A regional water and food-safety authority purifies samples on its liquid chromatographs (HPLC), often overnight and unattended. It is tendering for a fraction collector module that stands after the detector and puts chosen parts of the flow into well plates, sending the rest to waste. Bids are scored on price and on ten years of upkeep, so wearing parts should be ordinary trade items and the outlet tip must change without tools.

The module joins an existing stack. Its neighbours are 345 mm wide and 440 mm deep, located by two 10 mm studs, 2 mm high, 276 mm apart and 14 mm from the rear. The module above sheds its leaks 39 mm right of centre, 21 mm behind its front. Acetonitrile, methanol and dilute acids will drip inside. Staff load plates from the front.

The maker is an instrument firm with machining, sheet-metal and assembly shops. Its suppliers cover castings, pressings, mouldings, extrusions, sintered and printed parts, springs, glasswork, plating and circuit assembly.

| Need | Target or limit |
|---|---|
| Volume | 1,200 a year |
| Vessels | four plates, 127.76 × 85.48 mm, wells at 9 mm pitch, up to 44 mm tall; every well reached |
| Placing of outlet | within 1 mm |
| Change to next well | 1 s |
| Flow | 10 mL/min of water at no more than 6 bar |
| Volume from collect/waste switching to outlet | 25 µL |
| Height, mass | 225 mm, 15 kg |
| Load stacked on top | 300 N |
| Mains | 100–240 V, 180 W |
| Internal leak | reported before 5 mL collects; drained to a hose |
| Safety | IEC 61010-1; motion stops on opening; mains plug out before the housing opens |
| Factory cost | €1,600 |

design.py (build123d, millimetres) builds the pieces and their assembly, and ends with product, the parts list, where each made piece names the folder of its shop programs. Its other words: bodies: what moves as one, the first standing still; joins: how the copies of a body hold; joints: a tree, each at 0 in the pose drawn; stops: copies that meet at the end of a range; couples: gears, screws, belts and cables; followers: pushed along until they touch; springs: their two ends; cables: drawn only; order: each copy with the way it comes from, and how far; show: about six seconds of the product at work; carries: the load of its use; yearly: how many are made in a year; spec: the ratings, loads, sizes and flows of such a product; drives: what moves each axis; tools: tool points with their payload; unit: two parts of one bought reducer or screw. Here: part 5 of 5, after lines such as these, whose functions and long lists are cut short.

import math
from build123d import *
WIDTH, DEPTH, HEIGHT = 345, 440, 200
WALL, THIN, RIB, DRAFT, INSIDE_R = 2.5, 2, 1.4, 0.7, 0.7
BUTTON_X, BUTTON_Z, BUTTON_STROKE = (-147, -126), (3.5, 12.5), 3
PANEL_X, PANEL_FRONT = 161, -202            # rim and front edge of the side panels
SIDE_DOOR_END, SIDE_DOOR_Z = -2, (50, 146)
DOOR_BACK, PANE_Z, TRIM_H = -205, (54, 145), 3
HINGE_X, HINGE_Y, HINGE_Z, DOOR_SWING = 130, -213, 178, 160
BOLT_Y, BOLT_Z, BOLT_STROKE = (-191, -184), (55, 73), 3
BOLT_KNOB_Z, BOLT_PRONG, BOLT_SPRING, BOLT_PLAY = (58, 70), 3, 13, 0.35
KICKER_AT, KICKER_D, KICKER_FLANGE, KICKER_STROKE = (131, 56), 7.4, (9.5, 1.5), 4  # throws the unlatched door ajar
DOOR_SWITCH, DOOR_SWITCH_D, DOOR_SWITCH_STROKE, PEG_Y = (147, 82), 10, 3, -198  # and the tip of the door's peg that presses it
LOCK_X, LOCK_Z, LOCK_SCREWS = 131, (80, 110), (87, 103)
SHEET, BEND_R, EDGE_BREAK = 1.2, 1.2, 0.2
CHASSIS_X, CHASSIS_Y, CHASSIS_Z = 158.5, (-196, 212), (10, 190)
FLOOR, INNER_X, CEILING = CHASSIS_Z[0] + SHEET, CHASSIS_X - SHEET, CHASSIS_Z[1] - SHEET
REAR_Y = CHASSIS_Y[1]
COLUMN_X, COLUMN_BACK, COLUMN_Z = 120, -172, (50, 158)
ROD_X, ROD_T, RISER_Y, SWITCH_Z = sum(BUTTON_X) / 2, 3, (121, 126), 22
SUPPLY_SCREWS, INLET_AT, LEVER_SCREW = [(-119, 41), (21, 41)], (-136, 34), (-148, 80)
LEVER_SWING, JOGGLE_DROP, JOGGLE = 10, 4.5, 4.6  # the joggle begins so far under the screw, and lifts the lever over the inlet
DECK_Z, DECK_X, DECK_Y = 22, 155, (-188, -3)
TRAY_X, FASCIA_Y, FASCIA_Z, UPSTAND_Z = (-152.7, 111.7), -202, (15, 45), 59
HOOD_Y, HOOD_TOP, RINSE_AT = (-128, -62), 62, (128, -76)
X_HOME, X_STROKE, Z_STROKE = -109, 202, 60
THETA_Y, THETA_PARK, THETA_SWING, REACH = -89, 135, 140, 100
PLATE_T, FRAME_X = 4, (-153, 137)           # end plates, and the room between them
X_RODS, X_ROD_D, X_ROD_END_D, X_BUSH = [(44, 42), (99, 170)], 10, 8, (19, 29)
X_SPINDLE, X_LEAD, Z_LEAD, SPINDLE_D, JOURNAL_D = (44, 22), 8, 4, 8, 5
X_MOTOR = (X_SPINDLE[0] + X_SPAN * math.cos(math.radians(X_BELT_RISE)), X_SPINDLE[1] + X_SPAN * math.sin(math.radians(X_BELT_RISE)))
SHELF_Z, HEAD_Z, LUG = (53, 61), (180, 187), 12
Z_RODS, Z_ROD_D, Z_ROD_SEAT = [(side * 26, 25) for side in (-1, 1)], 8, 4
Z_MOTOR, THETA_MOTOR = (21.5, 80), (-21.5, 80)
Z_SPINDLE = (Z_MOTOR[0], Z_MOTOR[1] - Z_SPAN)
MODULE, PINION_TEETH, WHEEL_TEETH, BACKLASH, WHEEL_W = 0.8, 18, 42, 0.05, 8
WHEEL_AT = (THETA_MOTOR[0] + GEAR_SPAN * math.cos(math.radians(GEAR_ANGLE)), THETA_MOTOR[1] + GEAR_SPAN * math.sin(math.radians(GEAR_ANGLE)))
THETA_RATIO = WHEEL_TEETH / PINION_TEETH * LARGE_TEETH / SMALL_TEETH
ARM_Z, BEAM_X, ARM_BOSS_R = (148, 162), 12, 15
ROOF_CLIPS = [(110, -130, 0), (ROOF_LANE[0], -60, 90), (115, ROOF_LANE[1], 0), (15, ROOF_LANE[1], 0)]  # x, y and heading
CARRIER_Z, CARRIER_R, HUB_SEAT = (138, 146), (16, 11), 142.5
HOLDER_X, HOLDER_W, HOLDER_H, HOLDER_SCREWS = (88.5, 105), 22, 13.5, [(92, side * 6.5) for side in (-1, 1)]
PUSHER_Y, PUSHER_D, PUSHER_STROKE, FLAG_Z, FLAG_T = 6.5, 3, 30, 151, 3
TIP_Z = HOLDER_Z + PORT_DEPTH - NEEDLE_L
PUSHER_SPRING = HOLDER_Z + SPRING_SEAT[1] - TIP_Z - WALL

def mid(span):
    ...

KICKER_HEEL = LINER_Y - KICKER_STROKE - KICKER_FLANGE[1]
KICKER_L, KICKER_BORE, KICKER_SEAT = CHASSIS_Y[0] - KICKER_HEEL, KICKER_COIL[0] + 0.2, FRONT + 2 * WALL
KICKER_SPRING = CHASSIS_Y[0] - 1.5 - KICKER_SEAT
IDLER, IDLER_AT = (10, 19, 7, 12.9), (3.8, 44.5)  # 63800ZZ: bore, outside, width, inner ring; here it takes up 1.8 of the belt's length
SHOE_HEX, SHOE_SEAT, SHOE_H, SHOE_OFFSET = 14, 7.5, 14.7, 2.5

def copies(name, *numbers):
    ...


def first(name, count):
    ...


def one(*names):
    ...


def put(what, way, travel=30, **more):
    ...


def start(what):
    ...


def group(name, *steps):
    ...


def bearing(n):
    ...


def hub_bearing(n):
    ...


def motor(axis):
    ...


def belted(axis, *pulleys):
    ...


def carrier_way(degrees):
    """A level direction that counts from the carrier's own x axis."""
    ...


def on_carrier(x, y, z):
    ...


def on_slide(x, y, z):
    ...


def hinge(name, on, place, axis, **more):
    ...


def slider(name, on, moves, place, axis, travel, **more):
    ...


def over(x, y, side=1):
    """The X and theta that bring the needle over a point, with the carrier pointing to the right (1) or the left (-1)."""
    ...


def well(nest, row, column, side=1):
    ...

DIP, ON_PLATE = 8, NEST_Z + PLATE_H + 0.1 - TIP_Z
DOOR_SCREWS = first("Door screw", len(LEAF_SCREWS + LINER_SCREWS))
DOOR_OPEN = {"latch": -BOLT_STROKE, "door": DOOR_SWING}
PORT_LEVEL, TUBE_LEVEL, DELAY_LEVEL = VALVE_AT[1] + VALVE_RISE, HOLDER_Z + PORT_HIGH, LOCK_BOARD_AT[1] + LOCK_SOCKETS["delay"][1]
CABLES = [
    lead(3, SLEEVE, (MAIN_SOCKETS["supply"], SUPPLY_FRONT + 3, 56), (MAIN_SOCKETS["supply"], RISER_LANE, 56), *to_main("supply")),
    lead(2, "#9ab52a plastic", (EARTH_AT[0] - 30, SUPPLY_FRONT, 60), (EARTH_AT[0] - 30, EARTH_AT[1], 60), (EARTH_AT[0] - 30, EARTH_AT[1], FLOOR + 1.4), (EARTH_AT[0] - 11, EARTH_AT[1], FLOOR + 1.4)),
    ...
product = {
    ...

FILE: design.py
    "joins": [
        *[[*one(a, b), how] for a, b, how in (
            ("Power button", "Switch rod", "glue"), ("Switch rod", "Switch stem", "press"),
            ("Top cover", "Left panel", "snap"), ("Top cover", "Right panel", "snap"), ("Name plate", "Top cover", "glue"), ("Light guide", "Top cover", "glue"),
            ("Leak funnel", "Top leak pan", "press"), ("Side magnet", "Side door", "glue"), ("Front magnet", "Door liner", "glue"), ("Pane", "Door shell", "snap"),
            ("Internal tray", "Tray base", "rests"), ("Grille", "Tray base", "rests"), ("Leak sensor", "Tray base", "clamp"), ("Gutter sensor", "Tray base", "clamp"), ("Top cover", "Inner cover", "rests"),
            ("Door switch", "Lock column", "snap"), ("Hose clip", "Chassis", "glue"), ("Idler inner ring", "Belt shoe", "glue"),
            ("Wall bush", "Front rail", "snap"), ("Arm bush", "Z arm", "snap"), ("Lead clip", "Z arm", "glue"), ("Ribbon grommet", "Transport wall", "snap"),
            ("Ribbon clamp", "Transport wall", "glue"), ("Hub liner", "Theta hub", "rests"),
            ("Config switch", "Main board", "solder"),
            ("Theta wheel", "Wheel shaft", "press"), ("Plate adapter", "Pusher rod", "press"))],
        ["Needle-1", "Fitting-3", "crimp"],  # the fitting's nose is a ferrule
        ["Drain spout-1", "Base pan-1", "weld"],  # spun in
        *[[clip, "Inner cover-1", "glue"] for clip in first("Roof clip", len(ROOF_CLIPS))],
        *[[buffer, "X rod-1", "press"] for buffer in first("X buffer", 2)],
        *[[f"Z buffer-{n}", f"Z rod-{n}", "press"] for n in (1, 2)],
        *[[trim, "Door shell-1", "glue"] for trim in first("Trim strip", 2)],
        *[[plate, "Plate tray-1", "snap"] for plate in first("Well plate", 2)],
        *[[post, "Lock column-1", "press"] for post in first("Lock board post", 3)],
        *[[post, "Front rail-1", "press"] for post in first("Code board post", 3)],
        *[[part, "Main board-1", "solder"] for part in one("Wide D-sub") + first("Narrow D-sub", 2) + first("CAN jack", 2) + first("DC outlet", 2)],
        *[[part, "Contact card-1", "solder"] for part in ("Wide D-sub-2", "Narrow D-sub-3")],
        # removable retaining compound holds bushings, outer rings, and the inner rings that have no shoulder under them
        ["Bearing inner ring-3", "Z spindle-1", "glue"], ["Bearing inner ring-7", "Wheel shaft-1", "glue"], ["Hub bearing inner ring-2", "Theta hub-1", "glue"],
        *[[f"X bushing-{n}", f"Slide {block}-1", "glue"] for n, block in enumerate(("foot", "foot", "head"), 1)],
        *[[f"Bearing outer ring-{n}", f"{seat}-1", "glue"] for n, seat in enumerate(("Left end plate", "Right end plate", "Slide foot", "Slide head", "Slide head", "Z arm", "Z arm"), 1)],
        *[[seat, "Z arm-1", "glue"] for seat in first("Hub bearing outer ring", 2)],
    ],

    # The controller keeps the carrier off the walls: X runs its whole stroke with it pointing forward, theta its whole swing at mid-stroke.
    # It homes Z, X and theta in turn. The X sensor sees the slide's foot all the way left of mid-stroke, so X always homes away from the nearer wall.
    "joints": [
        slider("x", "frame", "slide", on_slide(0, *X_RODS[0]), "+x", (0, X_STROKE), after={"theta": -THETA_PARK}),
        slider("z", "slide", "arm", on_slide(*Z_RODS[0], ARM_Z[0]), "+z", (-Z_STROKE, 0)),
        {**hinge("theta", "arm", on_slide(0, THETA_Y, ARM_Z[0]), "+z", range=[-THETA_SWING - THETA_PARK, THETA_SWING - THETA_PARK], after={"x": X_STROKE / 2}), "moves": "carrier"},
        hinge("x spindle", "frame", (FRAME_X[1], *X_SPINDLE), "+x"), hinge("x rotor", "frame", (FRAME_X[1], *X_MOTOR), "+x"),
        hinge("z spindle", "slide", on_slide(*Z_SPINDLE, SHELF_Z[1]), "+z"), hinge("z rotor", "slide", on_slide(*Z_MOTOR, SHELF_Z[0]), "+z"),
        hinge("theta wheel", "arm", on_slide(*WHEEL_AT, ARM_Z[0]), "+z"), hinge("theta rotor", "slide", on_slide(*THETA_MOTOR, SHELF_Z[0]), "+z"),
        hinge("idler", "arm", on_slide(*IDLER_AT, ARM_Z[1] + SHOE_SEAT), "+z"),
        slider("pusher", "carrier", "pusher", on_carrier(REACH, PUSHER_Y, CARRIER_Z[0]), "+z", (0, PUSHER_STROKE)),
        hinge("door", "frame", (0, HINGE_Y, HINGE_Z), "-x", range=[0, DOOR_SWING], after={"latch": -BOLT_STROKE}, holds_by=one("Hinge arm", "Hinge leaf")),
        slider("kicker", "door", "kicker", (KICKER_AT[0], DOOR_BACK, KICKER_AT[1]), "+y", (KICKER_SEAT - KICKER_HEEL, KICKER_STROKE)),
        slider("door switch", "frame", "door switch", (DOOR_SWITCH[0], CHASSIS_Y[0], DOOR_SWITCH[1]), "-y", (-1, DOOR_SWITCH_STROKE)),
        hinge("lever", "frame", (LEVER_SCREW[0], REAR_Y + SHEET, LEVER_SCREW[1]), "-y", range=[0, LEVER_SWING], holds_by=one("Safety lever", "Rear panel")),
        slider("latch", "frame", "latch", (INNER_X, mid(BOLT_Y), mid(BOLT_Z)), "+x", (-BOLT_STROKE, 0)),
        slider("lock", "frame", "lock", (LOCK_X, mid(BOLT_Y), LOCK_Z[0]), "+z", (-BOLT_STROKE, 0)),
        slider("button", "frame", "button", (ROD_X, RISER_Y[1], SWITCH_Z), "+y", (0, BUTTON_STROKE), holds_by=one("Power supply", "Switch stem")),
        slider("side door", "frame", "side door", (-PANEL_X, -100, SIDE_DOOR_Z[0]), "-y", (0, 205), comes_out=True, after=DOOR_OPEN),
        slider("tray", "frame", "tray", (mid(TRAY_X), -100, DECK_Z), "-y", (0, 200), comes_out=True, lifts_off=True, after=DOOR_OPEN),
    ],
    "followers": [{"joint": "kicker", "between": one("Kicker pin", "Lock column"), "toward": 1},
                  {"joint": "door switch", "between": one("Door switch plunger", "Door liner"), "toward": 1}],
    "stops": [
        *[{"joint": "x", "at": end, "between": [f"X bushing-{n}", f"X buffer-{n}"]} for n, end in enumerate((0, X_STROKE), 1)],
        {"joint": "kicker", "at": KICKER_STROKE, "between": one("Kicker pin", "Door liner")}, {"joint": "lever", "at": LEVER_SWING, "between": one("Safety lever", "Rear panel")},
        {"joint": "pusher", "at": 0, "between": one("Pusher flag", "Needle carrier")}, {"joint": "pusher", "at": PUSHER_STROKE, "between": one("Plate adapter", "Needle holder")},
        {"joint": "latch", "at": 0, "between": one("Latch bolt", "Chassis")}, {"joint": "latch", "at": -BOLT_STROKE, "between": one("Latch bolt", "Lock column")},
        {"joint": "button", "at": BUTTON_STROKE, "between": one("Switch stem", "Power supply")},
        {"joint": "door", "at": 0, "between": one("Door liner", "Right panel")}, {"joint": "door", "at": DOOR_SWING, "between": one("Hinge leaf", "Hinge arm")},
    ],
    "couples": [
        {"follows": "x spindle", "drive": "x", "ratio": -360 / X_LEAD, "between": one("X spindle", "X nut"), "unit": True},
        {"follows": "x rotor", "drive": "x spindle", "between": ["Pulley-1", "Pulley-2"], "belt": "X belt-1"},
        {"follows": "z spindle", "drive": "z", "ratio": -360 / Z_LEAD, "between": one("Z spindle", "Z nut"), "unit": True},
        {"follows": "z rotor", "drive": "z spindle", "between": ["Pulley-3", "Pulley-4"], "belt": "Z belt-1"},
        {"follows": "theta wheel", "drive": "theta", "between": ["Pulley-5", "Hub pulley-1"], "belt": "Theta belt-1"},
        {"follows": "idler", "drive": "theta wheel", "between": ["Idler outer ring-1", "Pulley-5"], "belt": "Theta belt-1", "crossed": True},
        {"follows": "theta rotor", "drive": "theta wheel", "ratio": -WHEEL_TEETH / PINION_TEETH, "between": one("Long pinion", "Theta wheel")},
    ],
    # The motors hold 0.2 N m and give 0.12 N m at speed; the X spindle is 50% efficient, the Z spindle 35%, the theta train 85%.
    "drives": [
        {"joint": "x", "by": one("X motor", "X rotor"), "rated": 45, "peak": 75, "speed": 150, "brake": False},
        {"joint": "z", "by": one("Z motor", "Z rotor"), "rated": 60, "peak": 105, "speed": 60, "brake": False},
        {"joint": "theta", "by": one("Theta motor", "Theta rotor"), "rated": round(0.12 * 0.85 * THETA_RATIO, 1), "peak": 1.1, "speed": 150, "brake": False},
        {"joint": "lock", "by": one("Lock coil", "Lock plunger"), "rated": 0.3, "peak": 0.6, "speed": 100, "brake": False},  # the door lock, no axis of the arm; its plunger drops into the bolt's notch
    ],
    "tools": [{"on": "Needle-1", "at": on_carrier(REACH, 0, TIP_Z), "payload_kg": 0.05}],
    "springs": [
        {"copy": "Latch spring-1", "from": ["frame", [COLUMN_X + SHEET, mid(BOLT_Y), mid(BOLT_Z)]], "to": ["latch", [COLUMN_X + SHEET + BOLT_SPRING, mid(BOLT_Y), mid(BOLT_Z)]]},
        {"copy": "Kicker spring-1", "from": ["door", [KICKER_AT[0], KICKER_SEAT, KICKER_AT[1]]], "to": ["kicker", [KICKER_AT[0], KICKER_SEAT + KICKER_SPRING, KICKER_AT[1]]]},
        {"copy": "Pusher spring-1", "from": ["pusher", on_carrier(REACH, PUSHER_Y, TIP_Z + WALL)], "to": ["carrier", on_carrier(REACH, PUSHER_Y, TIP_Z + WALL + PUSHER_SPRING)]},
    ],
    "cables": CABLES,
    "order": [  # each closed belt is laid round its two loose pulleys, and the three go onto their shafts together
        group("carrier", start(one("Needle carrier")),
              group("needle", start(one("Needle holder")), {"put": ["Capillary fitting-2"], "from": carrier_way(180), "travel": 20}, put(["Fitting-3"], "-z"), put(one("Needle"), "-z")),
              put(["@needle"], "-z"), put(first("Holder screw", 2), "+z"), put(["Home sensor-4"], "+z"), put(copies("Sensor screw", 2, 3), "+z"),
              group("pusher", start(one("Plate adapter")), put(one("Pusher rod"), "+z"), put(one("Pusher spring"), "+z", 80)),
              put(["@pusher"], "-z", 90), put(one("Pusher flag"), "+z"), put(one("Flag nut"), "+z"),
              put(one("Theta hub"), "+z"), put(one("Hub liner"), "+z", 40), put(first("Carrier screw", 3), "-z")),
        group("arm", start(one("Z arm")), put(one("Arm bush"), "+z"), put(first("Z bushing", 2), "+z", 50), put(first("Bushing screw", 4), "+z"),
              put(hub_bearing(1), "-z"), put(hub_bearing(2), "+z"), put(bearing(6), "-z"), put(bearing(7), "+z"),
              put(first("Short spacer", 2), "+z"), put(["Home sensor-3"], "+z"), put(first("Theta sensor screw", 2), "+z"), put(["Home sensor-2"], "+y"), put(first("Z sensor screw", 2), "+y"),
              put(one("Z spindle", "Z nut"), "-z", 50), put(copies("Nut screw", 3, 4), "-z"), put(one("Lead clip"), "-z"),
              group("wheel", start(one("Theta wheel")), put(one("Wheel shaft"), "+z")), put(["@wheel"], "-z", 40),
              put(one("Diverter valve"), "+x"), put(one("Tube comb"), "+x"), put(first("Valve screw", 2), "+x"), put(first("Fitting", 2), "+x"), put(one("Capillary fitting"), "-y", 10),
              put(one("Tube clip"), "+x"), put(one("Clip screw"), "+x"),
              put(["@carrier"], "-z", 40), put(one("Hub shim") + ["Shim-2"], "+z"), belted("Theta", "Hub pulley-1", "Pulley-5"), put(["@Theta belt"], "+z"),
              put(["Pulley screw-5"], "+x", 10), {"put": ["Pulley screw-6"], "from": carrier_way(180), "travel": 10},
              group("idler", start(one("Belt shoe")), put(one("Idler inner ring", "Idler outer ring"), "+z")),
              {"put": ["@idler"], "path": [[3, 0, 0], [0, 0, 30]]}, put(one("Shoe screw"), "+z")),
        group("slide", start(one("Slide foot")), put(["X bushing-1"], "-x", 35), put(["X bushing-2"], "+x", 35),
              put(motor("Z"), "-z"), put(motor("Theta"), "-z"), put(first("Slide motor screw", 8), "+z"),
              put(bearing(3), "+z"), put(["Shim-1"], "+z"), belted("Z", "Pulley-3", "Pulley-4"), put(["@Z belt"], "+z"), put(["Pulley screw-3"], "+x", 10),
              put(one("Long pinion"), "+z"), {"put": one("Pinion screw"), "from": [1, 0, 0], "travel": 8},
              put(first("Z rod", 2), "+z"), put(first("Rod foot screw", 2), "-z"), put(["@arm"], "+z", 135), put(["Pulley screw-4"], "+x", 10), put(first("Z buffer", 2), "+z"),
              group("head", start(one("Slide head")), put(["X bushing-3"], "+x", 35), put(bearing(4), "-z"), put(bearing(5), "-z"),
                    put(one("Long spacer"), "-z"), put(one("Vane screw"), "-z", 40)),
              put(["@head"], "+z", 40),
              put(one("X spindle", "X nut"), "-x", 320), put(first("Nut screw", 2), "-x"), put(first("X rod", 2), "+x", 300), put(["X buffer-1"], "-x"), put(["X buffer-2"], "+x")),
        group("transport", start(["@slide"]),
              group("left end", start(one("Left end plate")), put(bearing(1), "+x")),
              put(["@left end"], "-x"),
              group("right end", start(one("Right end plate")), put(bearing(2), "-x"), put(motor("X"), "-x"), put(first("X motor screw", 4), "+x")),
              put(["@right end"], "+x", 70), put(first("Rod top screw", 2), "-y", 10), put(one("Slide board"), "+y"), put(first("Slide board screw", 4), "+y"),
              group("wall", start(one("Transport wall")), put(one("Ribbon clamp"), "-y", 10), put(one("Ribbon grommet"), "+y", 10)),
              put(["@wall"], "+z", 190),
              group("rail", start(one("Front rail")), put(first("Code board post", 3), "+y"), put(one("Code board"), "-y"), put(first("Code board screw", 3), "-y"),
                    put(one("Wall bush") + first("Thin spacer", 2), "+y", 10), put(["Home sensor-1"], "+y"), put(first("X sensor screw", 2), "+y")),
              put(["@rail"], "-y"), put(first("Frame screw", 4), "+x", 10), put(copies("Frame screw", 5, 6, 7, 8), "-x", 10),
              put(["Shim-3"], "+x"), belted("X", "Pulley-1", "Pulley-2"), put(["@X belt"], "+x"), put(["Pulley screw-1"], "+y", 10), put(["Pulley screw-2"], "+z", 10),
              put(one("Rear guide"), "-y"), put(first("Guide screw", 2), "-y")),
        start(one("Base pan")), put(one("Drain spout"), "-y"), put(one("Drain seal"), "+z"),
        group("button", start(one("Switch rod")), put(one("Power button"), "-y")), put(["@button"], "+z"),
        {"put": one("Chassis"), "path": [[0, 0, 3], [0, 0, 30]]}, put(first("Base screw", 6), "+z"),
        put(one("Tray base"), "+z", 190), put(first("Deck screw", 4) + one("Grille", "Leak sensor", "Gutter sensor"), "+z"), put(one("Hose clip"), "-x"),
        put(["@transport"], "+z", 190), put(first("Floor screw", 4), "+z"),
        put(one("Power supply", "Switch stem"), "+y", 100), put(one("Earth lug"), "+z"), put(one("Toothed washer"), "+z"), put(one("Earth screw"), "+z"),
        put(["Fan-2"], "+y"), put(one("Lower foam"), "+z", 190), put(["Fan-1"], "+z", 120),
        group("main board", start(one("Main board")), put(one("Wide D-sub", "Config switch") + first("Narrow D-sub", 2) + first("CAN jack", 2) + first("DC outlet", 2), "+z")),
        put(["@main board"], "+z", 60), put(one("Rear panel"), "+y"), put(copies("Rear screw", 1, 2), "-x"), put(copies("Rear screw", 3, 4), "+x"),
        put(first("Supply screw", 2) + first("Jack post", 6), "+y"), put(one("Upper foam"), "+z", 60),
        group("card", start(one("Contact card")), put(["Wide D-sub-2", "Narrow D-sub-3"], "+z"), put(one("Slot plate"), "+y"), put(copies("Jack post", 7, 8, 9, 10), "+y")),
        put(["@card"], "+y", 80), put(first("Thumb screw", 2), "+y"),
        group("column", start(one("Lock column")), put(first("Lock board post", 3), "-y"),
              group("bolt", start(one("Latch bolt")), put(one("Latch spring"), "-x")), put(["@bolt"], "+x", 60),
              put(one("Door switch", "Door switch plunger"), "-y"), put(one("Lock coil", "Lock plunger"), "+y"), put(first("Lock screw", 2), "-y"), put(one("Lock board"), "+y"), put(first("Lock board screw", 3), "+y")),
        {"put": ["@column"], "path": [[-20, 0, 0], [0, -40, 0]]}, put(first("Column screw", 2), "+x"),
        group("lid", start(one("Inner cover")), put(one("Top leak pan"), "-z"), put(first("Pan screw", 2), "+z"), put(one("Leak funnel"), "+z"), put(first("Roof clip", len(ROOF_CLIPS)), "-z")),
        put(["@lid"], "+z"), put(first("Lid screw", 4), "-x"), put(copies("Lid screw", 5, 6, 7, 8), "+x"),
        put(one("Left panel"), "-x"), put(first("Panel screw", 2), "-x"), put(one("Right panel"), "+x"), put(copies("Panel screw", 3, 4), "+x"),
        put(first("Catch screw", 2), "+y"), put(one("Safety lever"), "+y"), put(one("Lever screw"), "+y"),
        group("basin", start(one("Internal tray")),
              group("hood", start(one("Sensor hood")), put(one("Delay sensor"), "-z"), put(one("Sensor screw"), "-z"), put(one("Rinse funnel"), "+z")),
              put(["@hood"], "+z"), put(first("Hood screw", 2), "+z")),
        {"put": ["@basin"], "path": [[0, 0, 4], [-45, 0, 0], [0, -210, 0]]},
        group("side door", start(one("Side door")), put(one("Side magnet"), "+x")), put(["@side door"], "-y", 210),
        group("tray", start(one("Plate tray")), put(first("Well plate", 2), "+z")), put(["@tray"], "-y", 210),
        group("door", start(one("Door shell")), put(one("Pane"), "-y"), put(first("Trim strip", 2), "-y"),
              put(["Hinge arm-1", "Hinge leaf-1"], "+y"), put(["Hinge arm-2", "Hinge leaf-2"], "+y"),
              put(one("Kicker spring"), "+y"), put(one("Kicker pin"), "+y"), put(one("Door liner"), "+y", 50), put(DOOR_SCREWS + one("Front magnet"), "+y")),
        put(["@door"], "-y", 80, aside={"Latch bolt-1": [-BOLT_STROKE, 0, 0]}), put(first("Hinge screw", 4), "+z"),
        group("top", start(one("Top cover")), put(one("Name plate"), "-y"), put(one("Light guide"), "+y", 10)), put(["@top"], "+z", 50),
    ],
    "show": [
        {"move": {"latch": -BOLT_STROKE}, "seconds": 0.2},
        {"move": {"door": DOOR_SWING}, "seconds": 0.9},
        {"move": {"latch": 0, "x": 95}, "seconds": 0.7},
        {"move": well(0, 4, 6, -1), "seconds": 1.2},
        {"move": {"z": ON_PLATE}, "seconds": 0.7},
        {"move": {"z": ON_PLATE - DIP, "pusher": DIP}, "seconds": 0.2},
        {"move": {"z": ON_PLATE, "pusher": 0}, "seconds": 0.2},
        {"move": well(0, 4, 9, -1), "seconds": 0.3},
        {"move": {"z": ON_PLATE - DIP, "pusher": DIP}, "seconds": 0.2},
        {"move": {"z": ON_PLATE, "pusher": 0}, "seconds": 0.2},
        {"move": well(1, 1, 2, -1), "seconds": 0.6},
        {"move": {"z": ON_PLATE - DIP, "pusher": DIP}, "seconds": 0.2},
        {"move": {"z": ON_PLATE, "pusher": 0}, "seconds": 0.2},
        {"move": {"z": 0}, "seconds": 0.7},
        {"move": over(*RINSE_AT), "seconds": 1},
        {"move": {"z": HOOD_TOP + 10.1 - TIP_Z}, "seconds": 0.3},
    ],
    "carries": [{"on": one("Top cover"), "newtons": 300}],
    "spec": {"size": [WIDTH, DEPTH, HEIGHT], "grams": 13500, "volts": 230, "watts": 180,
             "flows": [{"of": "water", "bar": 6, "in": on_carrier(HOLDER_X[0] - 6, 0, TUBE_LEVEL), "out": on_carrier(REACH, 0, TIP_Z + 1), "bore": 0.25}]},
}
